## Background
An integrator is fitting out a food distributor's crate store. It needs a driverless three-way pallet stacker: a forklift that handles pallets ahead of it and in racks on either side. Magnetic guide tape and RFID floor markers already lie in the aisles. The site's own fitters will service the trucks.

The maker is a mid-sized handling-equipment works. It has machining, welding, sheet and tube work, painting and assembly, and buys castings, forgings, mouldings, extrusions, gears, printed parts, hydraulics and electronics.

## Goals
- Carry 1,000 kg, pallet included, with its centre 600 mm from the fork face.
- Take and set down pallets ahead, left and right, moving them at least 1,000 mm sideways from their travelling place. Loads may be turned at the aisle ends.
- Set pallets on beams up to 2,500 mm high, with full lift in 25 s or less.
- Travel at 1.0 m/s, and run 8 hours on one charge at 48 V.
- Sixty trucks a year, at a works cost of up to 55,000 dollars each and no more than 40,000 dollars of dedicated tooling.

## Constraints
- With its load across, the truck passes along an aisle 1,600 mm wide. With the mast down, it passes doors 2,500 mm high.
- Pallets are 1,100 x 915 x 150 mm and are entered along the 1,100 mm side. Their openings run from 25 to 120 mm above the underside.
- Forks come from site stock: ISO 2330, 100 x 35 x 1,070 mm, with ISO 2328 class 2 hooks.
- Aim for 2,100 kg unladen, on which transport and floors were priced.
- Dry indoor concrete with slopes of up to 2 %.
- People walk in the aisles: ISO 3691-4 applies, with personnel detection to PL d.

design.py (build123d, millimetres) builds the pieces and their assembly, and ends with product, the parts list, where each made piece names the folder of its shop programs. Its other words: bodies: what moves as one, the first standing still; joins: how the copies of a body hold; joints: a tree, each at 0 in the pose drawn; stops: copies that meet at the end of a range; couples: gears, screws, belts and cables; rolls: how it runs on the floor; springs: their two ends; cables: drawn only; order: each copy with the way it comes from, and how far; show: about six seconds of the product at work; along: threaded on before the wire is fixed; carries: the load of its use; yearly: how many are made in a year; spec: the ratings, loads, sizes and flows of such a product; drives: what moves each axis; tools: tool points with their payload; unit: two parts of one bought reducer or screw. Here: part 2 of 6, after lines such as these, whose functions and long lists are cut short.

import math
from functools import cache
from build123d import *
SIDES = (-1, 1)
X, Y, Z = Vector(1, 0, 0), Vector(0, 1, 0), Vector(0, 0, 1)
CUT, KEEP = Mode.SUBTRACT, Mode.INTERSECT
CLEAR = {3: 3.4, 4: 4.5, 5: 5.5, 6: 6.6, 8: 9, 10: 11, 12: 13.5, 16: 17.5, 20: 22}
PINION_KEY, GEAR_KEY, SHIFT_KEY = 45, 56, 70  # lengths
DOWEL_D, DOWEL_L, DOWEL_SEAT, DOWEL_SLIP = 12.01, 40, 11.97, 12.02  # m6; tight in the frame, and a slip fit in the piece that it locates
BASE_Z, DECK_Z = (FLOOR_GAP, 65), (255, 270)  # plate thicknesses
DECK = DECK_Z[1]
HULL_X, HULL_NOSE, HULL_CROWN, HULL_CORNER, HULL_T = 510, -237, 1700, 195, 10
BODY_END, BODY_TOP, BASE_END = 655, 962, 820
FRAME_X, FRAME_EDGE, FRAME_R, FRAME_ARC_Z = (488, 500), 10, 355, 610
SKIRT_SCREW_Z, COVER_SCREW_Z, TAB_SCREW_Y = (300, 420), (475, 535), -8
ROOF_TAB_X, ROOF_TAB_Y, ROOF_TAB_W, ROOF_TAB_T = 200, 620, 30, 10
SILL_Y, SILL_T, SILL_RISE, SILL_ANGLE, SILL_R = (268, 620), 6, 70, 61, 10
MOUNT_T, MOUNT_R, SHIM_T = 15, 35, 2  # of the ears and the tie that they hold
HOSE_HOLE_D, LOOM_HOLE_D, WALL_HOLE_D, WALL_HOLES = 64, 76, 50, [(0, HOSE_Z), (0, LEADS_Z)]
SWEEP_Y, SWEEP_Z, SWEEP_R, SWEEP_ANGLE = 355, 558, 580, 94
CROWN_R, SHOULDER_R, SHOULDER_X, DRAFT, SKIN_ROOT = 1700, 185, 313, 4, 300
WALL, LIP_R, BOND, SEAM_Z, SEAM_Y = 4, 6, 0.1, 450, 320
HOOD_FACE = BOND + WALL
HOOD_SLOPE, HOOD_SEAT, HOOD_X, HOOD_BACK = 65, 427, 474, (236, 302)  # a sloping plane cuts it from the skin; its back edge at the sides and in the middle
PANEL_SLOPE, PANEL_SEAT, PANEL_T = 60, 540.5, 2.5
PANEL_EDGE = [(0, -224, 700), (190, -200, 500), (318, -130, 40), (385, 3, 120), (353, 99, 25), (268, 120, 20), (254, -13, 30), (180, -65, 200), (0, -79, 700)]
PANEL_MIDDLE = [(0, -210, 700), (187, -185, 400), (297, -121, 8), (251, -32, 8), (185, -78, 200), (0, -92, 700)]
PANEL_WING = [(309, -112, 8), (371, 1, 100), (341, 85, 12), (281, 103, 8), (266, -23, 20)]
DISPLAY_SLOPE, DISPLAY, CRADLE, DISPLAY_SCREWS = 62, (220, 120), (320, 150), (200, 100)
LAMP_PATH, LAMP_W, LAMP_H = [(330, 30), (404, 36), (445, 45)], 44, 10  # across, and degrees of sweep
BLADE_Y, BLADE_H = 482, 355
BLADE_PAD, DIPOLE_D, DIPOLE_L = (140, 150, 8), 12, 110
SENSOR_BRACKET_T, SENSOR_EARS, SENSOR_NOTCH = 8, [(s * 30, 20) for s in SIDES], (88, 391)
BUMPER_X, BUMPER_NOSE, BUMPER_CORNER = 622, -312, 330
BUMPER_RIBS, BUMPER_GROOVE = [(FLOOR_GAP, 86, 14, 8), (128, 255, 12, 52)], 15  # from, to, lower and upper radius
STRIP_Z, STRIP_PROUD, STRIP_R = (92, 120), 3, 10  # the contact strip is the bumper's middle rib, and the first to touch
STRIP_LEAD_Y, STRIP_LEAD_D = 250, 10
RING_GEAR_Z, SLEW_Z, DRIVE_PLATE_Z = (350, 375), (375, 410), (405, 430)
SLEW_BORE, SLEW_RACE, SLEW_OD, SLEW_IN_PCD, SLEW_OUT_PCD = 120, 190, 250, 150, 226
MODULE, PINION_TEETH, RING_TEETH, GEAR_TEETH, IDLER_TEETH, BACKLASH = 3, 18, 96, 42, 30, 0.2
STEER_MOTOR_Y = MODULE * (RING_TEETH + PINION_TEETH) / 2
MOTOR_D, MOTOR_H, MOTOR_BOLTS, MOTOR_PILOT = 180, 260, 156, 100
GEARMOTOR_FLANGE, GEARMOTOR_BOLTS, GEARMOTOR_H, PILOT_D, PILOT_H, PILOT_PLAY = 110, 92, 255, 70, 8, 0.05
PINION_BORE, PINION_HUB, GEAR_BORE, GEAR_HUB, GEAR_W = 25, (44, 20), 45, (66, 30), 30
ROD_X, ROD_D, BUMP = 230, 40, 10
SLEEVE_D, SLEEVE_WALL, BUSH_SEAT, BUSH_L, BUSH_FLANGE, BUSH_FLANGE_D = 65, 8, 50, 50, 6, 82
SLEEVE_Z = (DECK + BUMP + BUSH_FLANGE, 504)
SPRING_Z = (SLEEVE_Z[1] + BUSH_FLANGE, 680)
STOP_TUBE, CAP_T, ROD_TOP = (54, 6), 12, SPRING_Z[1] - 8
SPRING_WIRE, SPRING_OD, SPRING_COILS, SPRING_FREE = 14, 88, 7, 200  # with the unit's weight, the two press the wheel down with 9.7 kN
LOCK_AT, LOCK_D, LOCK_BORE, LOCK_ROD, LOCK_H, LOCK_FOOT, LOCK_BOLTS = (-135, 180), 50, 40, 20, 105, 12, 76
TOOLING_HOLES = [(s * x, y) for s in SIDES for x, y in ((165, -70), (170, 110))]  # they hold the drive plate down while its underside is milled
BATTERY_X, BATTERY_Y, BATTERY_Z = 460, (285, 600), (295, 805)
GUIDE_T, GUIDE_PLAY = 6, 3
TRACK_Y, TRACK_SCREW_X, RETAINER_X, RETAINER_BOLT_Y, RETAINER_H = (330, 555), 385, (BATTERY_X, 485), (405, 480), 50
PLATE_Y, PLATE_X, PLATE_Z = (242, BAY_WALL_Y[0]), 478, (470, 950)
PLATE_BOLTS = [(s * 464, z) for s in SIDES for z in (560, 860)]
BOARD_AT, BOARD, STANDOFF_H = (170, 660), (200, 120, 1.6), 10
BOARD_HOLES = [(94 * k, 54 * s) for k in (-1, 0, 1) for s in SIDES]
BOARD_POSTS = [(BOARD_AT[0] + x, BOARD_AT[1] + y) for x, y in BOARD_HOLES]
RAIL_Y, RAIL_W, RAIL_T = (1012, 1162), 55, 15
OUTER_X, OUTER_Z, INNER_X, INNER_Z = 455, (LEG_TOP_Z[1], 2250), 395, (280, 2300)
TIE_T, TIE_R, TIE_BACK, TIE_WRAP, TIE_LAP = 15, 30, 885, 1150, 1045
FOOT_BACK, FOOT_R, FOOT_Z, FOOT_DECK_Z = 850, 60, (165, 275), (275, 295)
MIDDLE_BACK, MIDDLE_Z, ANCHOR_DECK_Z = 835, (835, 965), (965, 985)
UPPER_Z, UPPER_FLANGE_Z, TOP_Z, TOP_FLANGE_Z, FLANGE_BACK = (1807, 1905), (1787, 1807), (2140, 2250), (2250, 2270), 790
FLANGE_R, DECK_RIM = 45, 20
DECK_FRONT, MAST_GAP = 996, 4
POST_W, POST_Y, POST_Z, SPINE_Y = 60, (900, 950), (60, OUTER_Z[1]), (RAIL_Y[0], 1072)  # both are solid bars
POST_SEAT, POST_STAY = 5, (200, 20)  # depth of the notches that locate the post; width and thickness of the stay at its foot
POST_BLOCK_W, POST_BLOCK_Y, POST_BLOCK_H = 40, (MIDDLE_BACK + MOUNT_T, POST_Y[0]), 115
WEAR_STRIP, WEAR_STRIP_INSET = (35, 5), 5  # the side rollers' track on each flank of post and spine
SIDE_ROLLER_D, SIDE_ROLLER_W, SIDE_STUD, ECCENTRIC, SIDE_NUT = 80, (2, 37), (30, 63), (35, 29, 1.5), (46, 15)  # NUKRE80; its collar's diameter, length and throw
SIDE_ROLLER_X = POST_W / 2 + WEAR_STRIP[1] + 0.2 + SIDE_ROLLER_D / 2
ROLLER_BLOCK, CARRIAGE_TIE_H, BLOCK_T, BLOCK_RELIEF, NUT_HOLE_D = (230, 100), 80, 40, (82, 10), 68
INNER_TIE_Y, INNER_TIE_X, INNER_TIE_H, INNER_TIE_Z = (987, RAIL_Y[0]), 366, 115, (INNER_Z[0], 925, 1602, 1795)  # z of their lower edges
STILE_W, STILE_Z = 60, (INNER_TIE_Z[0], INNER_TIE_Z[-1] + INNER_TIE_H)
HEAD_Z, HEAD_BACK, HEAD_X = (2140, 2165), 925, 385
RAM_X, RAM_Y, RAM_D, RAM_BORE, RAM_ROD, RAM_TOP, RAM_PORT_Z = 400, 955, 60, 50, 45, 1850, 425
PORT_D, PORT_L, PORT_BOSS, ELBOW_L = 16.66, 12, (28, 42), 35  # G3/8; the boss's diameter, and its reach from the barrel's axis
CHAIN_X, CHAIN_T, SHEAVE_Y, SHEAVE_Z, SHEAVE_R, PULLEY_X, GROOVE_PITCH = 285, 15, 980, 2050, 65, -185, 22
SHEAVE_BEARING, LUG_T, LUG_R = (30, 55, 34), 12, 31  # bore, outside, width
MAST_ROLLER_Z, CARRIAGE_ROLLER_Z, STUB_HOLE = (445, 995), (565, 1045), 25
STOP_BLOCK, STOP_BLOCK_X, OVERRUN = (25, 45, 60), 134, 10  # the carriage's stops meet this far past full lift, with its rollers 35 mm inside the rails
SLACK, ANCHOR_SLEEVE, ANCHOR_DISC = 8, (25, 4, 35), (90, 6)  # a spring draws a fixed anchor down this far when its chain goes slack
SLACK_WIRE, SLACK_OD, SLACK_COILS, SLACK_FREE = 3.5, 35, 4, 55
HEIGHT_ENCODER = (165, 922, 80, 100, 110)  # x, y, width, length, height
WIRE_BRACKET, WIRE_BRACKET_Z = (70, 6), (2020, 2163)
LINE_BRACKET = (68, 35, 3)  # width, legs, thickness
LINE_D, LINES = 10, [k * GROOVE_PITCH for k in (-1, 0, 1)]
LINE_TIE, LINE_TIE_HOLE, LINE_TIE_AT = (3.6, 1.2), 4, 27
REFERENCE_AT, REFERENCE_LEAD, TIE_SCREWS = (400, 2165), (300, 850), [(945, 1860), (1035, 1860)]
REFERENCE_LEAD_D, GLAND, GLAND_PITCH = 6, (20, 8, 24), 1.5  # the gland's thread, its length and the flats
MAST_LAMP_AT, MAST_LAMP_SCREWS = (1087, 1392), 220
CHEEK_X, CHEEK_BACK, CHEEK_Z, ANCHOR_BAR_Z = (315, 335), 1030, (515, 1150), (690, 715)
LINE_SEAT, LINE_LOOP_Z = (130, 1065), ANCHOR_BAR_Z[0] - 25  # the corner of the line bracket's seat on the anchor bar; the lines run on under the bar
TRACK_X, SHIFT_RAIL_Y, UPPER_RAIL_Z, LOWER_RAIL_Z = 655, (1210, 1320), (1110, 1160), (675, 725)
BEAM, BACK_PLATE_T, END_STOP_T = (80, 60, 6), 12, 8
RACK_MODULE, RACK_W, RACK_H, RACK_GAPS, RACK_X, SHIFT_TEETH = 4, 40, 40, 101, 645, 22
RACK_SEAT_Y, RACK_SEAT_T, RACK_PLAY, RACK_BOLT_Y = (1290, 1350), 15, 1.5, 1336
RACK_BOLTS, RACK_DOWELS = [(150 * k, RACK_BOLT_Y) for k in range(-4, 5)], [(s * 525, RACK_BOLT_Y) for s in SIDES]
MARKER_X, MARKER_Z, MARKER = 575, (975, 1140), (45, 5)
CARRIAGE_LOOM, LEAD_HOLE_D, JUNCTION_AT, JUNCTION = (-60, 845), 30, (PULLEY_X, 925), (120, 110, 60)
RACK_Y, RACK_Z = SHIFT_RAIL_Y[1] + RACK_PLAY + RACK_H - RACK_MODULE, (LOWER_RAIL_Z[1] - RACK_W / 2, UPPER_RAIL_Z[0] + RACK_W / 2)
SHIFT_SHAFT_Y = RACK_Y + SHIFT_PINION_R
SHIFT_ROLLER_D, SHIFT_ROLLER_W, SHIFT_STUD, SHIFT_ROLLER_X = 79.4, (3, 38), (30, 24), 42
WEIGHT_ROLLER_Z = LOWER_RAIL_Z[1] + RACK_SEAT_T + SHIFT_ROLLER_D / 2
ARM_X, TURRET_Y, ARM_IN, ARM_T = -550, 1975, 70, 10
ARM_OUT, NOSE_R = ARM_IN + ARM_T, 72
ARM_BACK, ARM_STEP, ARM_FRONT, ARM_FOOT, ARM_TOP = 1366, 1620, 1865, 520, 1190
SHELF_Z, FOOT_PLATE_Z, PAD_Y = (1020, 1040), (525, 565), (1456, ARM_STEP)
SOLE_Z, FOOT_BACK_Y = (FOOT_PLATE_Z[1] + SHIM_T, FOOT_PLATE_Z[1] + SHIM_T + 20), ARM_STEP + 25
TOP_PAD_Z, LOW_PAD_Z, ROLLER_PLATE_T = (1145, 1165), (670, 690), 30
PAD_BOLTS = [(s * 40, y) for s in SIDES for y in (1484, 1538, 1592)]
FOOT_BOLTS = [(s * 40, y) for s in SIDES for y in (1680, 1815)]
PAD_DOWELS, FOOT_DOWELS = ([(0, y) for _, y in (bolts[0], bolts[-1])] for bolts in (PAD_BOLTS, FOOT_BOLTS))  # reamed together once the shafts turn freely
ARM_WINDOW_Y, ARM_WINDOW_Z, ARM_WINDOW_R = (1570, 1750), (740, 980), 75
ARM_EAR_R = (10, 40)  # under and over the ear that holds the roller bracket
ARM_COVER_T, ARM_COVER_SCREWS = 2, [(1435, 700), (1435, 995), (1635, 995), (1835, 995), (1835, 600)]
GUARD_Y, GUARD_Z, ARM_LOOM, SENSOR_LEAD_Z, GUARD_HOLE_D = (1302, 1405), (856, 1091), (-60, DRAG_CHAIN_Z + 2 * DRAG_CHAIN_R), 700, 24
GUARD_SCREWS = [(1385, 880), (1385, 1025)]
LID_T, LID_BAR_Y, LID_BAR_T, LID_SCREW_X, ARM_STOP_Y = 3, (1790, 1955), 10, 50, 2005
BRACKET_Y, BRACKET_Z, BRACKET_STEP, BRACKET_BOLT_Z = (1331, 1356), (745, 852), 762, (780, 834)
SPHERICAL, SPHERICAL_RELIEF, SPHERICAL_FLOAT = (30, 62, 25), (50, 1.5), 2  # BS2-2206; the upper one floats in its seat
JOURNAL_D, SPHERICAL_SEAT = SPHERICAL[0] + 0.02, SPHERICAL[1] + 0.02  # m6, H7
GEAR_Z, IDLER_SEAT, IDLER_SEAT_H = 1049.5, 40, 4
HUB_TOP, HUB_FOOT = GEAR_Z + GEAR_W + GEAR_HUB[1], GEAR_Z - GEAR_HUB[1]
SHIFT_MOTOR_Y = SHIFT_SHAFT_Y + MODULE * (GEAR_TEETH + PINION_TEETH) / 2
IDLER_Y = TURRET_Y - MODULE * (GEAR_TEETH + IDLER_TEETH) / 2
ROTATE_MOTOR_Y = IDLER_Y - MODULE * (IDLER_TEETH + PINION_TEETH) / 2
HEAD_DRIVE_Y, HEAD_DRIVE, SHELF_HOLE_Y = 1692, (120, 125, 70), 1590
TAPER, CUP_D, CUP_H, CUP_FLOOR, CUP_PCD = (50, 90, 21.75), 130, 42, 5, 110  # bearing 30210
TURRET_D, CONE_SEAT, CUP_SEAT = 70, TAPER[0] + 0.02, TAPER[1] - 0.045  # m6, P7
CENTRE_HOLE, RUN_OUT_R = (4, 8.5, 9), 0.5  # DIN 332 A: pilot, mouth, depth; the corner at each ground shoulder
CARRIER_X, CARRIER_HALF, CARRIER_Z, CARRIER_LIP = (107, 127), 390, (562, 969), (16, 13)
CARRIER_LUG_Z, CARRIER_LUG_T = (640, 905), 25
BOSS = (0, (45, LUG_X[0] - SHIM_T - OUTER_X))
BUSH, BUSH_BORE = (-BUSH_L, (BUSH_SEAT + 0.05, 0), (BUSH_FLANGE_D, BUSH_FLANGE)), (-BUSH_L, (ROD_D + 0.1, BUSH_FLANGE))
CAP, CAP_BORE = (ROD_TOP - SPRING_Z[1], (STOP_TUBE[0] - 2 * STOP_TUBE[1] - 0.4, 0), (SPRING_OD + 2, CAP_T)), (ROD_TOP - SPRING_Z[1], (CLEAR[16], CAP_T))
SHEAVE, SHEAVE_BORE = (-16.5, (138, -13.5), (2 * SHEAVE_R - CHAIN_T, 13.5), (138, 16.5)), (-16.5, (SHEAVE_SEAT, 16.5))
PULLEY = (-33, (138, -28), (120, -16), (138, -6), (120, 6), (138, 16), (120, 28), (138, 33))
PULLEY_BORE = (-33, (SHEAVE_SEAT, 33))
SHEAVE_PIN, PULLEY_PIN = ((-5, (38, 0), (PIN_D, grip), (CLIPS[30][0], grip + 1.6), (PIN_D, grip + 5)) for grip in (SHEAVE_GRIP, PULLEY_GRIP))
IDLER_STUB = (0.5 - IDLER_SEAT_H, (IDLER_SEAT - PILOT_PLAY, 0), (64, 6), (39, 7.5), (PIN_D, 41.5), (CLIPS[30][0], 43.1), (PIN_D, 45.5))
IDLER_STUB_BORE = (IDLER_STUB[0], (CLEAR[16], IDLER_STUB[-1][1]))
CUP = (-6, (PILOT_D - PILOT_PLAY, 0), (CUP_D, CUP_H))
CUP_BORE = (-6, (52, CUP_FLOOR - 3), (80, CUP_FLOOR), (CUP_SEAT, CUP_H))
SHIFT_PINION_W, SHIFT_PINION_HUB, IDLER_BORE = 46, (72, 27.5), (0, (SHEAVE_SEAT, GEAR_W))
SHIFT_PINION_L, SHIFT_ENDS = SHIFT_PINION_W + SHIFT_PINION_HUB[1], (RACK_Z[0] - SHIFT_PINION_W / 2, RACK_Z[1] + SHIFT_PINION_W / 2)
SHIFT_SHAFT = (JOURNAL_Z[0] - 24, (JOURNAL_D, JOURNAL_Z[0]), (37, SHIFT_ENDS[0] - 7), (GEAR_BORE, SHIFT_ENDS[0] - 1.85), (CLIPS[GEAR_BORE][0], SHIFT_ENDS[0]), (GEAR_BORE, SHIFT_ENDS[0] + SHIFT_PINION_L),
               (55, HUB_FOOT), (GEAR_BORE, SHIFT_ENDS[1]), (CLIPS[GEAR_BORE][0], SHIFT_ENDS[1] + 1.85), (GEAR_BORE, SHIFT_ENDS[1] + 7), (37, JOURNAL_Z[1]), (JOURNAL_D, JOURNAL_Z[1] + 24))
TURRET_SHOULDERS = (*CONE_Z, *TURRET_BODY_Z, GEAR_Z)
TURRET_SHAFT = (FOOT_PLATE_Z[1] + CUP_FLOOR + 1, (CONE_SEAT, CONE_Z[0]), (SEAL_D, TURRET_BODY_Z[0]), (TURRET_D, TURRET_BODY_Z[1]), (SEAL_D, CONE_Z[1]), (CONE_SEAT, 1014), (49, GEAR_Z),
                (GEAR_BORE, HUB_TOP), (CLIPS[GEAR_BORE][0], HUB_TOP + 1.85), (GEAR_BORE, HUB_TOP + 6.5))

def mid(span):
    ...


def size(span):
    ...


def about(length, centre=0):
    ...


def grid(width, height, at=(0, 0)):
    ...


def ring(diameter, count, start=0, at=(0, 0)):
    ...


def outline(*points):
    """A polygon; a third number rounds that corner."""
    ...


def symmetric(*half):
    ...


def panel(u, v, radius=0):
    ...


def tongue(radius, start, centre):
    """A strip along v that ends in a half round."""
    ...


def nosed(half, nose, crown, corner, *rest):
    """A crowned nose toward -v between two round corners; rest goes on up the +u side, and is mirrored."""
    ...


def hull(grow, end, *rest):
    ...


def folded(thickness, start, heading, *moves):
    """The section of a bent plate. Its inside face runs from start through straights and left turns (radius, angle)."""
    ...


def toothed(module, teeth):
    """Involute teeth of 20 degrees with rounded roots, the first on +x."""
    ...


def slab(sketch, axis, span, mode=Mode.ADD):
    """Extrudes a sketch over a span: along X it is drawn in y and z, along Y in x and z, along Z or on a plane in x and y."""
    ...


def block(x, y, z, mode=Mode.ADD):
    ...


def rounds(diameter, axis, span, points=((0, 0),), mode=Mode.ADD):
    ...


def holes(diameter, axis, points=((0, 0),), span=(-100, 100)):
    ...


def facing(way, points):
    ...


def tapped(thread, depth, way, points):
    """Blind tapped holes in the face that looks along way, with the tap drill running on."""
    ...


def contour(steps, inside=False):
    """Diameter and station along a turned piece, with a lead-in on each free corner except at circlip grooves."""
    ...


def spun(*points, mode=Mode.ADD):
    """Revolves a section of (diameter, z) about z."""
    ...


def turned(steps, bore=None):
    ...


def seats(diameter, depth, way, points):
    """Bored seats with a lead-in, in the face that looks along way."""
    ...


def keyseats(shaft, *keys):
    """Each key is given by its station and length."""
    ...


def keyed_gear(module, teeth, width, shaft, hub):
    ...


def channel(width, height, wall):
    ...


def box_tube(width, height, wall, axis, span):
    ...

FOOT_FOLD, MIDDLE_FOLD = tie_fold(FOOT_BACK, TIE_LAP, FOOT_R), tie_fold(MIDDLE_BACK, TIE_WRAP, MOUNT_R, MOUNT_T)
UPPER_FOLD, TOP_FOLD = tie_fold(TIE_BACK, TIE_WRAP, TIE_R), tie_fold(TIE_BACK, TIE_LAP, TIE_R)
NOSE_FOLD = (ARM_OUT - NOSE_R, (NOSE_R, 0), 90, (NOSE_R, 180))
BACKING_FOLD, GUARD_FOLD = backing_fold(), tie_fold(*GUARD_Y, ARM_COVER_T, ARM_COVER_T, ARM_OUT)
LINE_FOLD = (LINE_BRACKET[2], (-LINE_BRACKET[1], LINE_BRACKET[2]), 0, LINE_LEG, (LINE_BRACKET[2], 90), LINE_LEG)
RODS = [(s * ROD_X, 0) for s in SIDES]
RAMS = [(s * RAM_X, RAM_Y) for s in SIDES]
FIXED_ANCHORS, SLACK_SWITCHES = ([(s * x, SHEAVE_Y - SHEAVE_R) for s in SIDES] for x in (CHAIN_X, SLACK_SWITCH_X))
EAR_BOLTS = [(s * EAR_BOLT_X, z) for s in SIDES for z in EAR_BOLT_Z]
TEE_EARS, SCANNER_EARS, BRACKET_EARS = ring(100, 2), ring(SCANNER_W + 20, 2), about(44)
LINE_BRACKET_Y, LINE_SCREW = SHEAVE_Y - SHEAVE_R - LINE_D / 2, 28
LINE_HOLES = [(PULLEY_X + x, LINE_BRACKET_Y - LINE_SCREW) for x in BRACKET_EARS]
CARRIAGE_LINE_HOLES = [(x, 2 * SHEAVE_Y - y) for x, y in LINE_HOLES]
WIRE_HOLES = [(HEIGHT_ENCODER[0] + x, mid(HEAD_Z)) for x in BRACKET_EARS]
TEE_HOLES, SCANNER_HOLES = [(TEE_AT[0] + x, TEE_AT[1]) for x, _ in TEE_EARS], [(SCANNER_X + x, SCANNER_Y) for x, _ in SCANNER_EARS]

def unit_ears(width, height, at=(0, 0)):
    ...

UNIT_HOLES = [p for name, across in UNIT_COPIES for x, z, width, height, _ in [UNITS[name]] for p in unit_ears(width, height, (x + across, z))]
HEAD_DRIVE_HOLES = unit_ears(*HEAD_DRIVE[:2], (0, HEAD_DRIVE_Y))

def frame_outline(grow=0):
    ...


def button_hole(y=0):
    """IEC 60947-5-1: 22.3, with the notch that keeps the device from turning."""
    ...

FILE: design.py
def make_battery_guide():
    with BuildPart() as bar:
        block(about(2 * BATTERY_X), about(GUIDE_T), (0, RETAINER_H))
    return bar.part


def make_battery_retainer():
    with BuildPart() as bar:
        block(about(size(RETAINER_X)), about(130), (0, RETAINER_H))
        holes(CLEAR[10], Z, ring(size(RETAINER_BOLT_Y), 2, 90))
    return bar.part


def make_controller_plate():
    with BuildPart() as plate:
        slab(panel(about(2 * PLATE_X), PLATE_Z, 8), Y, about(size(PLATE_Y)))
        holes(CLEAR[8], Y, PLATE_BOLTS)
        holes(5, Y, UNIT_HOLES)
        holes(4, Y, BOARD_POSTS)
    return plate.part


def make_distribution_board():
    with BuildPart() as board:
        block(about(BOARD[0]), about(BOARD[1]), (0, BOARD[2]))
        holes(4.3, Z, BOARD_HOLES)
    return board.part


# ---------------------------------------------------------------- covers
CROWN_TURN = math.asin(SHOULDER_X / (CROWN_R - SHOULDER_R))
SHOULDER_V = SWEEP_R - CROWN_R + (CROWN_R - SHOULDER_R) * math.cos(CROWN_TURN)
SWEEP_AXIS = Axis((0, SWEEP_Y, SWEEP_Z), -X)
HOOD_PLANE, PANEL_PLANE, DISPLAY_PLANE = (Plane(origin=SWEEP_AXIS.position, x_dir=X, z_dir=(-Y).rotate(Axis.X, -slope)) for slope in (HOOD_SLOPE, PANEL_SLOPE, DISPLAY_SLOPE))
OVER_SKIN = SWEEP_R + 20
CRADLE_PLACE = DISPLAY_PLANE.offset(SWEEP_R + 9).location


def skin_section(grow):
    """The covers' section, grown outward: x across, and the distance from the sweep's axis."""
    shoulder, lean = Vector(SHOULDER_X, SHOULDER_V), math.radians(DRAFT)
    crest = shoulder + Vector(math.sin(CROWN_TURN), math.cos(CROWN_TURN)) * (SHOULDER_R + grow)
    flank = shoulder + Vector(math.cos(lean), math.sin(lean)) * (SHOULDER_R + grow)
    root = flank.X + (flank.Y - SKIN_ROOT) * math.tan(lean)
    with BuildSketch() as flat:
        with BuildLine():
            Polyline((-flank.X, flank.Y), (-root, SKIN_ROOT), (root, SKIN_ROOT), flank)
            RadiusArc(flank, crest, -SHOULDER_R - grow)
            RadiusArc(crest, (-crest.X, crest.Y), -CROWN_R - grow)
            RadiusArc((-crest.X, crest.Y), (-flank.X, flank.Y), -SHOULDER_R - grow)
        make_face()
    return flat.sketch


@cache
def skin(grow):
    start = Plane(origin=SWEEP_AXIS.position, x_dir=X, z_dir=-Z) * skin_section(grow)
    with BuildPart() as body:
        extrude(start, SWEEP_Z - DECK + 40, dir=-Z)
        revolve(start, SWEEP_AXIS, SWEEP_ANGLE)
        extrude(start.rotate(SWEEP_AXIS, SWEEP_ANGLE), BODY_END - SWEEP_Y + 20, dir=Z.rotate(Axis.X, -SWEEP_ANGLE))
    return body.part


def on_shoulder(x, sweep):
    """A point of the hood's shoulder, and the normal there."""
    across = (abs(x) - SHOULDER_X) / (SHOULDER_R + HOOD_FACE)
    out = (-Y).rotate(Axis.X, -sweep)
    normal = X * math.copysign(across, x) + out * math.sqrt(1 - across**2)
    return SWEEP_AXIS.position + X * math.copysign(SHOULDER_X, x) + out * SHOULDER_V + normal * (SHOULDER_R + HOOD_FACE), normal


def on_roof(x, y):
    """The plane that touches the top cover there."""
    out, on = (-Y).rotate(Axis.X, -SWEEP_ANGLE), Z.rotate(Axis.X, -SWEEP_ANGLE)
    normal = X * (x / CROWN_R) + out * math.sqrt(1 - (x / CROWN_R) ** 2)
    point = SWEEP_AXIS.position + out * (SWEEP_R - CROWN_R) + normal * CROWN_R
    return Plane(origin=point + on * ((y - point.Y) / on.Y), x_dir=Y.cross(normal), z_dir=normal)


def on_flank(side, z):
    """The plane of the covers' drafted flank at a fixing screw."""
    lean = math.radians(DRAFT)
    x = SHOULDER_X + SHOULDER_R / math.cos(lean) + (SHOULDER_V - SWEEP_Y + TAB_SCREW_Y) * math.tan(lean)
    return Plane(origin=(side * x, TAB_SCREW_Y, z), x_dir=Z, z_dir=(side * math.cos(lean), -math.sin(lean), 0))


def lamp_plane(side):
    (first, _), (middle, normal), (last, _) = (on_shoulder(side * x, sweep) for x, sweep in LAMP_PATH)
    return Plane(origin=middle, x_dir=last - first - normal * normal.dot(last - first), z_dir=normal)


def shell(inner, outer, seen_from=Plane.XY):
    for grow, mode in ((outer, KEEP), (inner, CUT)):
        add(seen_from.location.inverse() * skin(grow), mode=mode)


def pierce(diameter, planes, seen_from=Plane.XY):
    with Locations(*[seen_from.location.inverse() * plane.location for plane in planes]):
        Cylinder(diameter / 2, 4 * WALL, mode=CUT)


def hood_window():
    """The opening under the hood, seen from above."""
    return symmetric((0, -150, 900), (420, -45, 130), (420, SEAM_Y - 50, 40))


def drive_cover_core(grow):
    """The skin, with a lip that turns out over the edge of each side frame."""
    with BuildPart() as core:
        add(skin(grow))
        lip = frame_outline(WALL + grow + 1)
        slab(lip, X, about(2 * HULL_X + 40))
        block(about(2 * HULL_X + 40), (HULL_NOSE, SEAM_Y + 20), (SEAM_Z - 20, SWEEP_Z + OVER_SKIN), KEEP)
        fillet([edge for edge in core.edges() if abs((edge @ 0.5).X) < FRAME_X[1] and lip.wire().distance_to(tuple(edge @ 0.5)[1:]) < 0.01], LIP_R - grow)
    return core.part


def hood_outline():
    with BuildSketch() as flat:
        with BuildLine():
            ThreePointArc((HOOD_X, HOOD_BACK[0]), (0, HOOD_BACK[1]), (-HOOD_X, HOOD_BACK[0]))
            Polyline((-HOOD_X, HOOD_BACK[0]), (-HOOD_X, -SWEEP_R), (HOOD_X, -SWEEP_R), (HOOD_X, HOOD_BACK[0]))
        make_face()
    return flat.sketch


def bezel_windows():
    return [symmetric(*PANEL_MIDDLE), *[outline(*[(s * x, v, r) for x, v, r in PANEL_WING]) for s in SIDES]]


def sensor_notch():
    width, top = SENSOR_NOTCH
    return panel(about(width), (DECK - 15, top), 8)


def make_skirt():
    with BuildPart() as skirt:
        block(about(2 * HULL_X), (HULL_NOSE, FRAME_EDGE - 2), (DECK + 1, SEAM_Z - 3))
        shell(-WALL, 0)
        pierce(CLEAR[6], [on_flank(s, z) for s in SIDES for z in SKIRT_SCREW_Z])
        slab(sensor_notch(), Y, (HULL_NOSE, 0), CUT)
    return skirt.part


def make_drive_cover():
    outer, inner = drive_cover_core(0), drive_cover_core(-WALL)
    with BuildPart() as cover:
        block(about(2 * FRAME_X[1]), (HULL_NOSE, SEAM_Y - 1), (SEAM_Z + 3, SWEEP_Z + SWEEP_R + WALL))
        add(outer, mode=KEEP)
        add(inner, mode=CUT)
        slab(hood_window(), Z, (SEAM_Z, SWEEP_Z + SWEEP_R + WALL), CUT)
        pierce(CLEAR[6], [on_flank(s, z) for s in SIDES for z in COVER_SCREW_Z])
        pierce(10, [lamp_plane(s).offset(-WALL) for s in SIDES])
    return cover.part


BLADE_PLACE, BLADE_HOLES = on_roof(0, BLADE_Y).location, ring(60, 2, 90)
BLADE_SCREWS = [BLADE_PLACE * Pos(*hole) for hole in BLADE_HOLES]


def make_top_cover():
    with BuildPart() as cover:
        block(about(2 * HULL_X), (SEAM_Y, BODY_END), (BODY_TOP + 0.2, SWEEP_Z + SWEEP_R + WALL))
        shell(-WALL, 0)
        pierce(CLEAR[6], [on_roof(s * ROOF_TAB_X, ROOF_TAB_Y) for s in SIDES])
        pierce(CLEAR[4], [Plane(place) for place in BLADE_SCREWS])
        pierce(10, [on_roof(0, BLADE_Y)])  # aerial lead
    return cover.part


def make_hood():
    with BuildPart() as hood:
        slab(hood_outline(), Z, (HOOD_SEAT, OVER_SKIN))
        shell(BOND, HOOD_FACE, HOOD_PLANE)
        pierce(10, [lamp_plane(s) for s in SIDES], HOOD_PLANE)
        pierce(20, [DISPLAY_PLANE.offset(SWEEP_R)], HOOD_PLANE)
    return hood.part


def make_panel_bezel():
    with BuildPart() as bezel:
        slab(symmetric(*PANEL_EDGE), Z, (PANEL_SEAT, OVER_SKIN))
        for window in bezel_windows():
            slab(window, Z, (PANEL_SEAT, OVER_SKIN), CUT)
        shell(HOOD_FACE + BOND, HOOD_FACE + BOND + PANEL_T, PANEL_PLANE)
    return bezel.part


def make_display_cradle():
    with BuildPart() as cradle:
        slab(panel(about(CRADLE[0]), about(CRADLE[1]), 35), Z, (-40, 0))
        chamfer(cradle.edges().group_by(Axis.Z)[-1], 3)
        add(CRADLE_PLACE.inverse() * skin(HOOD_FACE + BOND), mode=CUT)
        slab(panel(about(DISPLAY[0] - 45), about(DISPLAY[1] - 20), 10), Z, (-40, 0), CUT)
        holes(3.3, Z, grid(*DISPLAY_SCREWS))
    return cradle.part


def make_right_lamp_lens():
    plane = lamp_plane(1)
    path = [plane.to_local_coords(on_shoulder(x, sweep)[0]) for x, sweep in LAMP_PATH]
    arc = Edge.make_three_point_arc(*[(p.X, p.Y) for p in path])
    local = plane.location.inverse()

    def band(start, end, width):
        rails = [[arc @ f + (arc % f).cross(Z) * (s * width / 2) for f in (start, (start + end) / 2, end)] for s in SIDES]
        return Face(Wire([*[Edge.make_three_point_arc(*rail) for rail in rails], *[Edge.make_line(rails[0][k], rails[1][k]) for k in (0, 2)]]))

    with BuildPart() as cells:
        for k in range(3):
            slab(band(k / 3 + 0.025, (k + 1) / 3 - 0.025, LAMP_W - 12), Z, (-60, 30))
        add(local * skin(HOOD_FACE + LAMP_H), mode=KEEP)
    with BuildPart() as lens:
        slab(band(0, 1, LAMP_W), Z, (-60, 30))
        add(local * skin(HOOD_FACE + LAMP_H / 2), mode=KEEP)
        add(cells.part)
        add(local * skin(HOOD_FACE + BOND), mode=CUT)
        block(about(41), about(21), (-10, 6), CUT)  # seat of the LED module
    return lens.part


def make_left_lamp_lens():
    right = make_right_lamp_lens()
    with BuildPart() as lens:
        mirror(right, Plane.XZ)
    return lens.part


def make_blade_aerial():
    stations = [(0, 0, 120, 30), (60, -4, 106, 22), (200, 14, 104, 16), (300, 24, 56, 10), (BLADE_H, 28, 10, 4)]  # height, lean, chord, thickness
    with BuildPart() as blade:
        for z, lean, chord, thick in stations:
            with BuildSketch(Plane.XY.offset(z)):
                with Locations((0, lean)):
                    Ellipse(chord / 2, thick / 2, rotation=90)
        loft()
        holes(3.3, Z, BLADE_HOLES, (0, 18))
        holes(DIPOLE_D + 0.3, Z, span=(0, DIPOLE_L + 0.2))  # the blade is the dipole's housing
    return blade.part


def make_aerial_pad():
    width, length, thick = BLADE_PAD
    with BuildPart() as pad:
        slab(panel(about(width), about(length), 30), Z, (-WALL - thick, 0))
        add(BLADE_PLACE.inverse() * skin(-WALL - BOND), mode=KEEP)
        holes(CLEAR[4], Z, BLADE_HOLES)
        holes(10, Z)
    return pad.part


def bumper_plan(inset):
    return nosed(BUMPER_X - inset, BUMPER_NOSE + inset, HULL_CROWN - inset, BUMPER_CORNER - inset, (BUMPER_X - inset, SILL_Y[0] - 1))


def bumper_rib(low, high, under, over, inset=0):
    with BuildPart() as band:
        slab(bumper_plan(inset), Z, (low, high))
        for level, radius in ((0, under), (-1, over)):
            fillet([e for e in band.edges().group_by(Axis.Z)[level] if e.center().Y < SILL_Y[0] - 2], radius)
    return band.part


def strip_lead_slot(mode=CUT):
    block((BUMPER_GROOVE - BUMPER_X, -HULL_X), (STRIP_LEAD_Y - STRIP_LEAD_D / 2, SILL_Y[0] - 1), about(STRIP_LEAD_D, mid(STRIP_Z)), mode)


def make_bumper():
    ribs = [bumper_rib(*sizes) for sizes in BUMPER_RIBS]
    with BuildPart() as bumper:
        slab(bumper_plan(BUMPER_GROOVE), Z, about(2 * size(STRIP_Z), mid(STRIP_Z)))
        add(ribs)
        slab(hull(0, BODY_END), Z, (0, DECK), CUT)
        strip_lead_slot()
    return bumper.part


# ---------------------------------------------------------------- drive unit
def make_drive_plate():
    thick = size(DRIVE_PLATE_Z)
    with BuildPart() as plate:
        slab(symmetric((90, -140, 40), (ROD_X + 53, -53, 25), (ROD_X + 53, 53, 25), (150, 215, 30), (70, STEER_MOTOR_Y + 62, 15)), Z, about(thick))
        seats(MOTOR_PILOT, thick, Z, [(0, 0, thick / 2)])
        seats(PILOT_D, thick, Z, [(0, STEER_MOTOR_Y, thick / 2)])
        seats(SLEW_OD, SLEW_Z[1] - DRIVE_PLATE_Z[0], -Z, [(0, 0, -thick / 2)])  # it centres the slewing ring, and so the gearbox, on the motor's seat
        holes(SLEEVE_D + 0.4, Z, RODS)
        holes(CLEAR[12], Z, [LOCK_AT])
        holes(CLEAR[8], Z, TOOLING_HOLES)
        holes(CLEAR[10], Z, ring(SLEW_OUT_PCD, 8, 22.5))
        holes(10, Z, grid(MOTOR_BOLTS, MOTOR_BOLTS))
        holes(8, Z, grid(GEARMOTOR_BOLTS, GEARMOTOR_BOLTS, (0, STEER_MOTOR_Y)))
    return plate.part


def make_guide_rod():
    length = ROD_TOP - BASE_Z[1]
    with BuildPart() as rod:
        rounds(ROD_D, Z, (0, length))
        tapped(16, 35, -Z, [(0, 0, 0)])
        tapped(16, 45, Z, [(0, 0, length)])  # the cap's bolt catches here with the spring still free, and draws it down
    return rod.part


def make_guide_sleeve():
    """The two are welded into the drive plate on parallel mandrels, and take a bush in each end."""
    with BuildPart() as sleeve:
        rounds(SLEEVE_D, Z, (0, size(SLEEVE_Z)))
        holes(BUSH_SEAT, Z, span=(0, size(SLEEVE_Z)))
    return sleeve.part


def make_stop_tube():
    length = size(SPRING_Z) - BUMP
    with BuildPart() as tube:
        rounds(STOP_TUBE[0], Z, (0, length))
        holes(STOP_TUBE[0] - 2 * STOP_TUBE[1], Z, span=(0, length))
    return tube.part


def make_guide_bush():
    with BuildPart() as bush:
        turned(BUSH, BUSH_BORE)
    return bush.part


def make_spring_cap():
    with BuildPart() as cap:
        turned(CAP, CAP_BORE)
    return cap.part


def make_drive_spring():
    with BuildPart() as spring:
        rounds(SPRING_OD, Z, (0, size(SPRING_Z)))
        holes(SPRING_OD - 2 * SPRING_WIRE, Z, span=(0, size(SPRING_Z)))
    return spring.part


def make_ring_gear():
    with BuildPart() as gear:
        slab(toothed(MODULE, RING_TEETH), Z, (0, size(RING_GEAR_Z)))
        holes(SLEW_BORE + 0.3, Z)
        holes(CLEAR[10], Z, ring(SLEW_IN_PCD, 8))
    return gear.part


def make_motor_pinion():
    with BuildPart() as pinion:
        keyed_gear(MODULE, PINION_TEETH, GEAR_W, PINION_BORE, PINION_HUB)
    return pinion.part


# ---------------------------------------------------------------- mast
def make_outer_rail():
    """The channel's back lies on y = 0, and its flanges point to +y."""
    with BuildPart() as rail:
        slab(channel(size(RAIL_Y), RAIL_W, RAIL_T), Z, (0, size(OUTER_Z)))
        holes(6, Y, ring(MAST_LAMP_SCREWS, 2, 90, (0, MAST_LAMP_AT[1] - OUTER_Z[0])))
    return rail.part


def make_inner_rail():
    with BuildPart() as rail:
        slab(channel(size(RAIL_Y), RAIL_W, RAIL_T), Z, (0, size(INNER_Z)))
        holes(STUB_HOLE, Y, [(0, z - INNER_Z[0]) for z in MAST_ROLLER_Z])
    return rail.part


def make_outer_track():
    with BuildPart() as track:
        block(about(WEAR_STRIP[1]), (-WEAR_STRIP[0], 0), POST_Z)
    return track.part

def make_inner_track():
    with BuildPart() as track:
        block(about(WEAR_STRIP[1]), (-WEAR_STRIP[0], 0), INNER_Z)
    return track.part


def make_foot_tie():
    with BuildPart() as tie:
        slab(folded(*FOOT_FOLD), Z, about(size(FOOT_Z)))
    return tie.part


def make_middle_tie():
    with BuildPart() as tie:
        slab(folded(*MIDDLE_FOLD), Z, about(size(MIDDLE_Z)))
        holes(12, Y, [(x, z - mid(MIDDLE_Z)) for x, z in EAR_BOLTS], (MIDDLE_BACK, TIE_BACK))
    return tie.part


def make_upper_tie():
    with BuildPart() as tie:
        slab(folded(*UPPER_FOLD), Z, about(size(UPPER_Z)))
        holes(8, X, [(y, z - mid(UPPER_Z)) for y, z in TIE_SCREWS], about(2 * HULL_X))
    return tie.part


def make_top_tie():
    with BuildPart() as tie:
        slab(folded(*TOP_FOLD), Z, about(size(TOP_Z)))
        holes(18, Y, [(REFERENCE_AT[0], REFERENCE_AT[1] - mid(TOP_Z))], (TIE_BACK, POST_Y[0]))
    return tie.part


def mast_deck(back, end, radius, span):
    """A level plate that follows its tie round the outer rails, and leaves the inner mast free to pass."""
    edge, inner, ties = OUTER_X + DECK_RIM, OUTER_X - RAIL_W, INNER_TIE_X + MAST_GAP
    slab(symmetric((edge, back, radius), (edge, end, 6), (OUTER_X, end), (OUTER_X, RAIL_Y[0]), (inner, RAIL_Y[0]), (inner, DECK_FRONT, 12), (ties, DECK_FRONT),
                   (ties, INNER_TIE_Y[0] - MAST_GAP, 6)), Z, about(size(span)))


def post_seat():
    block(about(POST_W), POST_Y, about(50), CUT)


def roller_way():
    """The post's seat, and the gap through which the inner mast's side rollers pass."""
    post_seat()
    slab(panel(about(ROLLER_BLOCK[0] + 14), (POST_Y[0] + POST_SEAT, RAIL_Y[1]), 10), Z, about(50), CUT)


def barrel_holes():
    """Each has a notch that lets the port's boss through."""
    holes(RAM_D + 1, Z, RAMS)
    for x, y in RAMS:
        slab(panel(about(PORT_BOSS[0] + 4, x), (y - PORT_BOSS[1] - 2, y), 3), Z, about(50), CUT)


def make_foot_deck():
    with BuildPart() as deck:
        mast_deck(FOOT_BACK, TIE_LAP, FOOT_R + TIE_T, FOOT_DECK_Z)
        roller_way()
        holes(CLEAR[12], Z, RAMS)
        holes(6, Z, TEE_HOLES + SCANNER_HOLES)
    return deck.part


def make_anchor_deck():
    with BuildPart() as deck:
        mast_deck(MIDDLE_BACK, TIE_WRAP, MOUNT_R + TIE_T, ANCHOR_DECK_Z)
        roller_way()
        barrel_holes()
        holes(CLEAR[16], Z, FIXED_ANCHORS)
        holes(18, Z, SLACK_SWITCHES)
        holes(5, Z, unit_ears(*HEIGHT_ENCODER[2:4], HEIGHT_ENCODER[:2]))
    return deck.part


def make_upper_flange():
    with BuildPart() as flange:
        mast_deck(FLANGE_BACK, TIE_WRAP, FLANGE_R, UPPER_FLANGE_Z)
        slab(panel(about(2 * (CHAIN_X + 50)), (POST_Y[0], RAIL_Y[1]), 10), Z, about(50), CUT)  # the sheaves pass here
        barrel_holes()
        holes(6, Z, LINE_HOLES)
        holes(GLAND[0], Z, [REFERENCE_LEAD])
    return flange.part


def make_top_flange():
    edge, inner = OUTER_X + DECK_RIM, OUTER_X - RAIL_T
    with BuildPart() as flange:
        slab(symmetric((edge, FLANGE_BACK, FLANGE_R), (edge, RAIL_Y[1], 10), (inner, RAIL_Y[1]), (inner, POST_Y[0], 15)), Z, about(size(TOP_FLANGE_Z)))
    return flange.part


def make_centre_post():
    with BuildPart() as post:
        block(about(POST_W), about(size(POST_Y)), POST_Z)
    return post.part


def make_post_stay():
    (width, thick), back, front = POST_STAY, FOOT_BACK + TIE_T, POST_Y[0] + POST_SEAT
    with BuildPart() as stay:
        slab(symmetric((width / 2, back), (width / 2, back + 12), (POST_W / 2 + 15, front)), Z, about(thick))
        post_seat()
    return stay.part


def make_post_block():
    """It joins the post to the middle tie, under the anchor deck."""
    with BuildPart() as bar:
        Box(POST_BLOCK_W, size(POST_BLOCK_Y), POST_BLOCK_H)
    return bar.part


def make_trunnion_boss():
    with BuildPart() as boss:
        turned(BOSS)
        tapped(20, 36, Z, [(0, 0, BOSS[1][1])])
    return boss.part


def make_mast_shim():
    with BuildPart() as shim:  # one leaf for a pack that takes up the welded frames' error
        slab(tongue(22, 40, 0), X, about(SHIM_T))
        holes(CLEAR[20], X)
    return shim.part


def make_inner_tie():
    with BuildPart() as tie:
        block(about(2 * (INNER_TIE_X - STILE_W)), about(size(INNER_TIE_Y)), (0, INNER_TIE_H))
    return tie.part


def make_roller_tie():
    tie = make_inner_tie()
    with BuildPart() as pierced:
        add(tie)
        holes(NUT_HOLE_D, Y, [(s * SIDE_ROLLER_X, INNER_TIE_H / 2) for s in SIDES])  # a socket reaches the side rollers' nuts
    return pierced.part


def roller_bar(length, height):
    """Its face lies on y = 0, with a relief for the post or spine between the seats of two side rollers."""
    block(about(length), (0, BLOCK_T), about(height))
    block(about(BLOCK_RELIEF[0]), (0, BLOCK_RELIEF[1]), about(height), CUT)
    seats(ECCENTRIC[0], BLOCK_T, -Y, [(s * SIDE_ROLLER_X, 0, 0) for s in SIDES])


def make_roller_block():
    with BuildPart() as bar:
        roller_bar(*ROLLER_BLOCK)
    return bar.part


def make_stop_block():
    with BuildPart() as stop:
        Box(*STOP_BLOCK)
    return stop.part


def make_inner_stile():
    """It widens the rail's rear flange, and with the ties makes a frame that carries the sideways load."""
    with BuildPart() as stile:
        block(about(STILE_W), about(size(INNER_TIE_Y)), STILE_Z)
    return stile.part


def make_head_tie():
    with BuildPart() as tie:
        block(about(2 * INNER_TIE_X), about(size(INNER_TIE_Y)), (0, INNER_TIE_H))
    return tie.part


def make_inner_spine():
    with BuildPart() as spine:
        block(about(POST_W), about(size(SPINE_Y)), INNER_Z)
    return spine.part


def make_mast_head():
    end, gap = RAM_X + 33, POST_W / 2 + WEAR_STRIP[1] + 8
    with BuildPart() as head:
        slab(symmetric((gap, POST_Y[1] + 8, 8), (gap + 17, HEAD_BACK), (end, HEAD_BACK, 20), (end, DECK_FRONT, 10), (HEAD_X, DECK_FRONT), (HEAD_X, RAIL_Y[0])), Z, about(size(HEAD_Z)))
        holes(CLEAR[12], Z, RAMS)
        tapped(6, 14, -Y, [(x, HEAD_BACK, 0) for x, _ in WIRE_HOLES])
    return head.part


def make_wire_bracket():
    width, thick = WIRE_BRACKET
    with BuildPart() as bracket:
        slab(panel(about(width, HEIGHT_ENCODER[0]), WIRE_BRACKET_Z, 8), Y, (-thick, 0))
        holes(CLEAR[6], Y, [*WIRE_HOLES, (HEIGHT_ENCODER[0], WIRE_BRACKET_Z[0] + 10)])  # the draw wire clips into the lowest
    return bracket.part


def make_line_bracket():
    """The three lines over the mast pulley are tied to its free leg: one bracket hangs under the upper flange, the other stands on the carriage."""
    with BuildPart() as bracket:
        slab(folded(*LINE_FOLD), Z, about(LINE_BRACKET[0]))
        holes(CLEAR[6], Y, [(-LINE_SCREW, z) for z in BRACKET_EARS])
        holes(LINE_TIE_HOLE, X, [(LINE_TIE_AT, z) for line in LINES for z in about(LINE_D + LINE_TIE[1], line)])
    return bracket.part


def make_sheave_lug():
    with BuildPart() as lug:
        slab(tongue(LUG_R, HEAD_Z[0] - SHEAVE_Z, 0), X, about(LUG_T))
        holes(SHEAVE_BEARING[0] + 0.3, X)
        holes(6, Y, span=(-LUG_R, 0))  # set screw of the pin, square to the load
    return lug.part


def make_chain_sheave():
    with BuildPart() as sheave:
        turned(SHEAVE, SHEAVE_BORE)
    return sheave.part


def make_cable_pulley():
    with BuildPart() as pulley:
        turned(PULLEY, PULLEY_BORE)
    return pulley.part


def make_sheave_pin():
    with BuildPart() as pin:
        turned(SHEAVE_PIN)
    return pin.part


def make_pulley_pin():
    with BuildPart() as pin:
        turned(PULLEY_PIN)
    return pin.part


def make_anchor_sleeve():
    """It stands inside the slack spring, and takes the chain's pull from the disc to the anchor deck."""
    outside, wall, length = ANCHOR_SLEEVE
    with BuildPart() as sleeve:
        rounds(outside, Z, (0, length))
        holes(outside - 2 * wall, Z)
    return sleeve.part


def make_anchor_disc():
    diameter, thick = ANCHOR_DISC
    with BuildPart() as disc:
        rounds(diameter, Z, (-thick, 0))
        holes(ANCHOR_SLEEVE[0] - 2 * ANCHOR_SLEEVE[1], Z)
    return disc.part


def make_slack_spring():
    with BuildPart() as spring:
        rounds(SLACK_OD, Z, (0, ANCHOR_SLEEVE[2]))
        holes(SLACK_OD - 2 * SLACK_WIRE, Z)
    return spring.part


# ---------------------------------------------------------------- carriage
BACK_PLATE_Y, BACK_PLATE_Z = SHIFT_RAIL_Y[0] + 2 * BEAM[2], (LOWER_RAIL_Z[1] + BEAM[1], UPPER_RAIL_Z[0] - BEAM[1])
END_STOP_HOLES = [(s * (size(SHIFT_RAIL_Y) - RAIL_T) / 2, 30) for s in SIDES]
MARKER_HOLES = [x for s in SIDES for x in about(24, s * MARKER_X)]


def make_carriage_cheek():
    front, (low, high) = SHIFT_RAIL_Y[0], about(size(BACK_PLATE_Z) - 20, mid(BACK_PLATE_Z))
    with BuildPart() as cheek:
        slab(outline((CHEEK_BACK, CHEEK_Z[0], 30), (RAIL_Y[1] - 20, CHEEK_Z[0], 30), (front, LOWER_RAIL_Z[0]), (front, low), (BACK_PLATE_Y, low), (BACK_PLATE_Y, high), (front, high),
                     (front, CHEEK_Z[1]), (CHEEK_BACK, CHEEK_Z[1] - 45, 30)), X, about(size(CHEEK_X)))
        holes(STUB_HOLE, X, [(mid(RAIL_Y), z) for z in CARRIAGE_ROLLER_Z])
    return cheek.part


def make_carriage_tie():
    with BuildPart() as tie:
        roller_bar(2 * CHEEK_X[0], CARRIAGE_TIE_H)
    return tie.part


def make_anchor_bar():
    x, y = LINE_SEAT
    with BuildPart() as bar:
        slab(symmetric((x - 30, 1095, 15), (x, y, 15), (CHAIN_X - 45, y, 15), (CHAIN_X - 30, 1020, 10), (CHEEK_X[0], 1020), (CHEEK_X[0], 1170)), Z, about(size(ANCHOR_BAR_Z)))
        holes(CLEAR[16], Z, [(s * CHAIN_X, SHEAVE_Y + SHEAVE_R) for s in SIDES])
        tapped(6, 12, Z, [(*p, size(ANCHOR_BAR_Z) / 2) for p in CARRIAGE_LINE_HOLES])
    return bar.part


def make_shift_rail():
    with BuildPart() as rail:
        slab(channel(size(SHIFT_RAIL_Y), size(UPPER_RAIL_Z), RAIL_T), X, about(2 * TRACK_X))
        for s in SIDES:
            tapped(8, 16, X * s, [(s * TRACK_X, y, z) for y, z in END_STOP_HOLES])
        tapped(6, 10, -Y, [(x, -size(SHIFT_RAIL_Y) / 2, RAIL_T / 2) for x in MARKER_HOLES])
    return rail.part


def make_carriage_beam():
    with BuildPart() as beam:
        box_tube(*BEAM, X, about(2 * TRACK_X))
    return beam.part


def make_carriage_back():
    with BuildPart() as back:
        block(about(2 * TRACK_X - 40), about(BACK_PLATE_T), BACK_PLATE_Z)
        holes(LEAD_HOLE_D, Y, [CARRIAGE_LOOM])
        holes(5, Y, unit_ears(*JUNCTION[:2], JUNCTION_AT))
    return back.part


def make_rack_seat():
    """Its outer face carries a rack; the arm's weight rolls on the inner face of the lower one."""
    with BuildPart() as seat:
        block(about(2 * RACK_X), RACK_SEAT_Y, about(RACK_SEAT_T))
        holes(10, Z, RACK_BOLTS)
        holes(DOWEL_SEAT, Z, RACK_DOWELS)
    return seat.part


def make_shift_rack():
    """The pitch line lies on y = 0, and the teeth point to +y. It is set to its backlash in its wide holes, bolted, and then dowelled."""
    pitch, slope = math.pi * RACK_MODULE, math.tan(math.radians(20))
    tip, root, half = RACK_MODULE, -1.25 * RACK_MODULE, pitch / 4 + BACKLASH / 2
    gap = [(-half - tip * slope, tip), (-half - root * slope, root), (half + root * slope, root), (half + tip * slope, tip)]
    with BuildPart() as rack:
        teeth = [(x + (k - RACK_GAPS // 2) * pitch, y) for k in range(RACK_GAPS) for x, y in gap]
        slab(outline((RACK_X, tip), (RACK_X, tip - RACK_H), (-RACK_X, tip - RACK_H), (-RACK_X, tip), *teeth), Z, about(RACK_W))
        holes(12.5, Z, [(x, y - RACK_Y) for x, y in RACK_BOLTS])
        holes(DOWEL_SLIP, Z, [(x, y - RACK_Y) for x, y in RACK_DOWELS])
    return rack.part


def make_rail_marker():
    width, thick = MARKER
    with BuildPart() as marker:
        slab(panel(about(width), MARKER_Z, 5), Y, (-thick, 0))
        holes(CLEAR[6], Y, [(x - MARKER_X, UPPER_RAIL_Z[0] + RAIL_T / 2) for x in MARKER_HOLES[2:]])
    return marker.part


def make_end_stop():
    with BuildPart() as stop:
        slab(panel(about(size(SHIFT_RAIL_Y) + 12), (2, size(UPPER_RAIL_Z)), 4), X, about(END_STOP_T))
        holes(CLEAR[8], X, END_STOP_HOLES)
    return stop.part


# ---------------------------------------------------------------- turret arm
BRACKET_BOLTS = [(mid(BRACKET_Y), z) for z in BRACKET_BOLT_Z]
CUP_HOLES = ring(CUP_PCD, 4, 45, (0, TURRET_Y))
ARM_MOTOR_HOLES = [p for y in (SHIFT_MOTOR_Y, ROTATE_MOTOR_Y) for p in grid(GEARMOTOR_BOLTS, GEARMOTOR_BOLTS, (0, y))]


def make_arm_side():
    """The two carry the 7.9 kN m with which a load at the side twists the arm, one way or the other."""
    ear, (under, over) = BRACKET_Y[0] - 6, ARM_EAR_R
    with BuildPart() as side:
        slab(outline((ARM_BACK, LOW_PAD_Z[0]), (ARM_STEP, LOW_PAD_Z[0]), (ARM_STEP, ARM_FOOT, 8), (ARM_FRONT, ARM_FOOT, 8), (ARM_FRONT, SHELF_Z[0], 10), (TURRET_Y, SHELF_Z[0]),
                     (TURRET_Y, ARM_TOP), (ARM_STEP, ARM_TOP), (ARM_STEP, TOP_PAD_Z[1]), (ARM_BACK, TOP_PAD_Z[1]),
                     (ARM_BACK, BRACKET_Z[1], over), (ear, BRACKET_Z[1]), (ear, BRACKET_STEP), (ARM_BACK, BRACKET_STEP, under)), X, about(ARM_T))  # the ear stands on the roller bracket
        slab(panel(ARM_WINDOW_Y, ARM_WINDOW_Z, ARM_WINDOW_R), X, about(ARM_T), CUT)  # either gearmotor tilts out through this
        holes(CLEAR[12], X, BRACKET_BOLTS)
        holes(6, X, ARM_COVER_SCREWS + GUARD_SCREWS)
    return side.part


def make_arm_nose():
    with BuildPart() as nose:
        slab(folded(*NOSE_FOLD), Z, (0, ARM_TOP - SHELF_Z[0]))
    return nose.part


def make_arm_shelf():
    thick = size(SHELF_Z)
    with BuildPart() as shelf:
        slab(tongue(ARM_IN, SHIFT_MOTOR_Y - GEARMOTOR_FLANGE / 2, TURRET_Y), Z, about(thick))
        seats(PILOT_D, thick, -Z, [(0, y, -thick / 2) for y in (SHIFT_MOTOR_Y, ROTATE_MOTOR_Y, TURRET_Y)])
        seats(IDLER_SEAT, IDLER_SEAT_H, Z, [(0, IDLER_Y, thick / 2)])
        holes(16, Z, [(0, IDLER_Y)])
        holes(WALL_HOLE_D, Z, [(0, SHELF_HOLE_Y)])
        holes(8, Z, ARM_MOTOR_HOLES)
        holes(5, Z, HEAD_DRIVE_HOLES)
        holes(CLEAR[8], Z, CUP_HOLES)
    return shelf.part


def make_arm_pad():
    with BuildPart() as pad:
        block(about(2 * ARM_IN), PAD_Y, about(size(TOP_PAD_Z)))
        holes(16, Z, PAD_BOLTS)
        holes(DOWEL_SEAT, Z, PAD_DOWELS)
    return pad.part


def make_arm_sole():
    with BuildPart() as sole:
        block(about(2 * ARM_IN), (ARM_STEP, ARM_FRONT), about(size(SOLE_Z)))
        holes(16, Z, FOOT_BOLTS)
        holes(DOWEL_SEAT, Z, FOOT_DOWELS)
    return sole.part


def make_arm_front():
    with BuildPart() as front:
        block(about(2 * ARM_IN), about(ARM_T), (SOLE_Z[1], SHELF_Z[0]))
        holes(LEAD_HOLE_D, Y, [(0, SENSOR_LEAD_Z)])  # leads of the pallet sensors
    return front.part


def make_arm_step():
    with BuildPart() as step:
        block(about(2 * ARM_IN), about(ARM_T), (SOLE_Z[1], LOW_PAD_Z[1]))
    return step.part


def make_lid_bar():
    with BuildPart() as bar:
        block(about(2 * ARM_IN), about(40), about(LID_BAR_T))
        holes(6, Z, ring(2 * LID_SCREW_X, 2))
    return bar.part


def make_arm_lid():
    with BuildPart() as lid:
        slab(tongue(ARM_OUT, ARM_STEP + 1, TURRET_Y), Z, about(LID_T))
        holes(CLEAR[6], Z, [(s * LID_SCREW_X, y) for s in SIDES for y in LID_BAR_Y])
        button_hole(ARM_STOP_Y)
    return lid.part


def make_arm_cover():
    back, low, top = GUARD_Y[1] + 7, LOW_PAD_Z[0], SHELF_Z[0] - 4
    with BuildPart() as cover:
        slab(outline((back, low, 6), (ARM_STEP, low), (ARM_STEP, ARM_FOOT - 6, 6), (ARM_FRONT, ARM_FOOT - 6, 6), (ARM_FRONT, top, 6), (back, top, 6)), X, about(ARM_COVER_T))
        holes(CLEAR[6], X, ARM_COVER_SCREWS)
    return cover.part


def make_roller_plate():
    """It carries two rollers and a bearing of the shift shaft, and so holds the pinion to the rail."""
    top, (relief, deeper) = ROLLER_PLATE_T / 2, SPHERICAL_RELIEF
    with BuildPart() as plate:
        block(about(2 * ARM_OUT), (SHIFT_RAIL_Y[0] + 20, ARM_STEP), (-top, top))
        holes(CLEAR[16], Z, PAD_BOLTS)
        holes(DOWEL_SLIP, Z, PAD_DOWELS)
        holes(SHIFT_STUD[0], Z, [(s * SHIFT_ROLLER_X, mid(SHIFT_RAIL_Y)) for s in SIDES])
        seats(SPHERICAL_SEAT, SPHERICAL[2], Z, [(0, SHIFT_SHAFT_Y, top)])
        holes(relief, Z, [(0, SHIFT_SHAFT_Y)], (top - SPHERICAL[2] - deeper, top))
    return plate.part


def make_roller_bracket():
    half = ARM_IN - SHIM_T
    with BuildPart() as bracket:
        slab(symmetric((ARM_OUT, BRACKET_Z[0]), (ARM_OUT, BRACKET_STEP), (half, BRACKET_STEP), (half, BRACKET_Z[1])), Y, about(size(BRACKET_Y)))
        holes(SHIFT_STUD[0], Y, [(0, WEIGHT_ROLLER_Z)])
        for s in SIDES:
            tapped(12, 22, X * s, [(s * half, 0, z) for z in BRACKET_BOLT_Z])
    return bracket.part


def make_bracket_shim():
    with BuildPart() as shim:  # one leaf for a pack that takes up the welded arm's error
        slab(panel(BRACKET_Y, (BRACKET_STEP + 1, BRACKET_Z[1] - 1), 3), X, about(SHIM_T))
        holes(CLEAR[12], X, BRACKET_BOLTS)
    return shim.part


def make_foot_plate():
    top = size(FOOT_PLATE_Z) / 2
    with BuildPart() as plate:
        slab(tongue(ARM_IN - 1.5, FOOT_BACK_Y, TURRET_Y), Z, (-top, top))
        seats(PILOT_D, 7, Z, [(0, TURRET_Y, top)])
        holes(CLEAR[16], Z, FOOT_BOLTS)
        holes(DOWEL_SLIP, Z, FOOT_DOWELS)
        holes(CLEAR[8], Z, CUP_HOLES)
    return plate.part


def make_foot_shim():
    with BuildPart() as shim:  # one leaf for a pack that sets the taper bearings' play
        slab(panel(about(2 * ARM_IN - 14), (FOOT_BACK_Y, ARM_FRONT), 6), Z, about(SHIM_T))
        holes(CLEAR[16], Z, FOOT_BOLTS + FOOT_DOWELS)
    return shim.part


def make_shaft_guard():
    with BuildPart() as guard:
        slab(folded(*GUARD_FOLD), Z, GUARD_Z)
        holes(CLEAR[6], X, GUARD_SCREWS)
        holes(GUARD_HOLE_D, Y, [ARM_LOOM], GUARD_Y)
    return guard.part


def make_bearing_cup():
    with BuildPart() as cup:
        turned(CUP, CUP_BORE)
        tapped(8, 18, -Z, [(x, y, 0) for x, y in ring(CUP_PCD, 4, 45)])
    return cup.part


SHIFT_KEYS = [(mid((HUB_FOOT, GEAR_Z + GEAR_W)), GEAR_KEY), *[(z, SHIFT_KEY) for z in about(size(SHIFT_ENDS) - SHIFT_PINION_L, mid(SHIFT_ENDS))]]
TURRET_KEY = (mid((GEAR_Z, HUB_TOP)), GEAR_KEY)


def make_shift_shaft():
    """Its two pinions hold the arm upright against a load at the side."""
    with BuildPart() as shaft:
        turned(SHIFT_SHAFT)
        keyseats(GEAR_BORE, *SHIFT_KEYS)
    return shaft.part


def make_shift_pinion():
    with BuildPart() as pinion:
        keyed_gear(RACK_MODULE, SHIFT_TEETH, SHIFT_PINION_W, GEAR_BORE, SHIFT_PINION_HUB)
    return pinion.part


def make_spur_gear():
    with BuildPart() as gear:
        keyed_gear(MODULE, GEAR_TEETH, GEAR_W, GEAR_BORE, GEAR_HUB)
    return gear.part


def make_idler_gear():
    with BuildPart() as gear:
        slab(toothed(MODULE, IDLER_TEETH), Z, (0, GEAR_W))
        spun(*contour(IDLER_BORE, True), (0, GEAR_W), (0, 0), mode=CUT)
    return gear.part


def make_idler_stub():
    with BuildPart() as stub:
        turned(IDLER_STUB, IDLER_STUB_BORE)
    return stub.part


# ---------------------------------------------------------------- fork carrier
def make_turret_shaft():
    """Bearing seats, seal tracks and gear seat are ground between centres, once lugs and carrier are welded on and the whole is stress-relieved."""
    pilot, mouth, depth = CENTRE_HOLE
    with BuildPart() as shaft:
        turned(TURRET_SHAFT)
        fillet([shaft.edges().filter_by_position(Axis.Z, *about(RUN_OUT_R, z)).sort_by(SortBy.RADIUS)[0] for z in TURRET_SHOULDERS], RUN_OUT_R)
        with Locations(*facing(-Z, [(0, 0, TURRET_SHAFT[0])]), *facing(Z, [(0, 0, TURRET_SHAFT[-1][1])])):
            CounterSinkHole(pilot / 2, mouth / 2, depth, 60)
        keyseats(GEAR_BORE, TURRET_KEY)
    return shaft.part


def make_carrier_lug():
    with BuildPart() as lug:
        slab(outline((CARRIER_X[0], -105), (CARRIER_X[0], 105), (-56, 38, 45), (-56, -38, 45)), Z, about(CARRIER_LUG_T))
        holes(TURRET_D + 0.4, Z)
    return lug.part
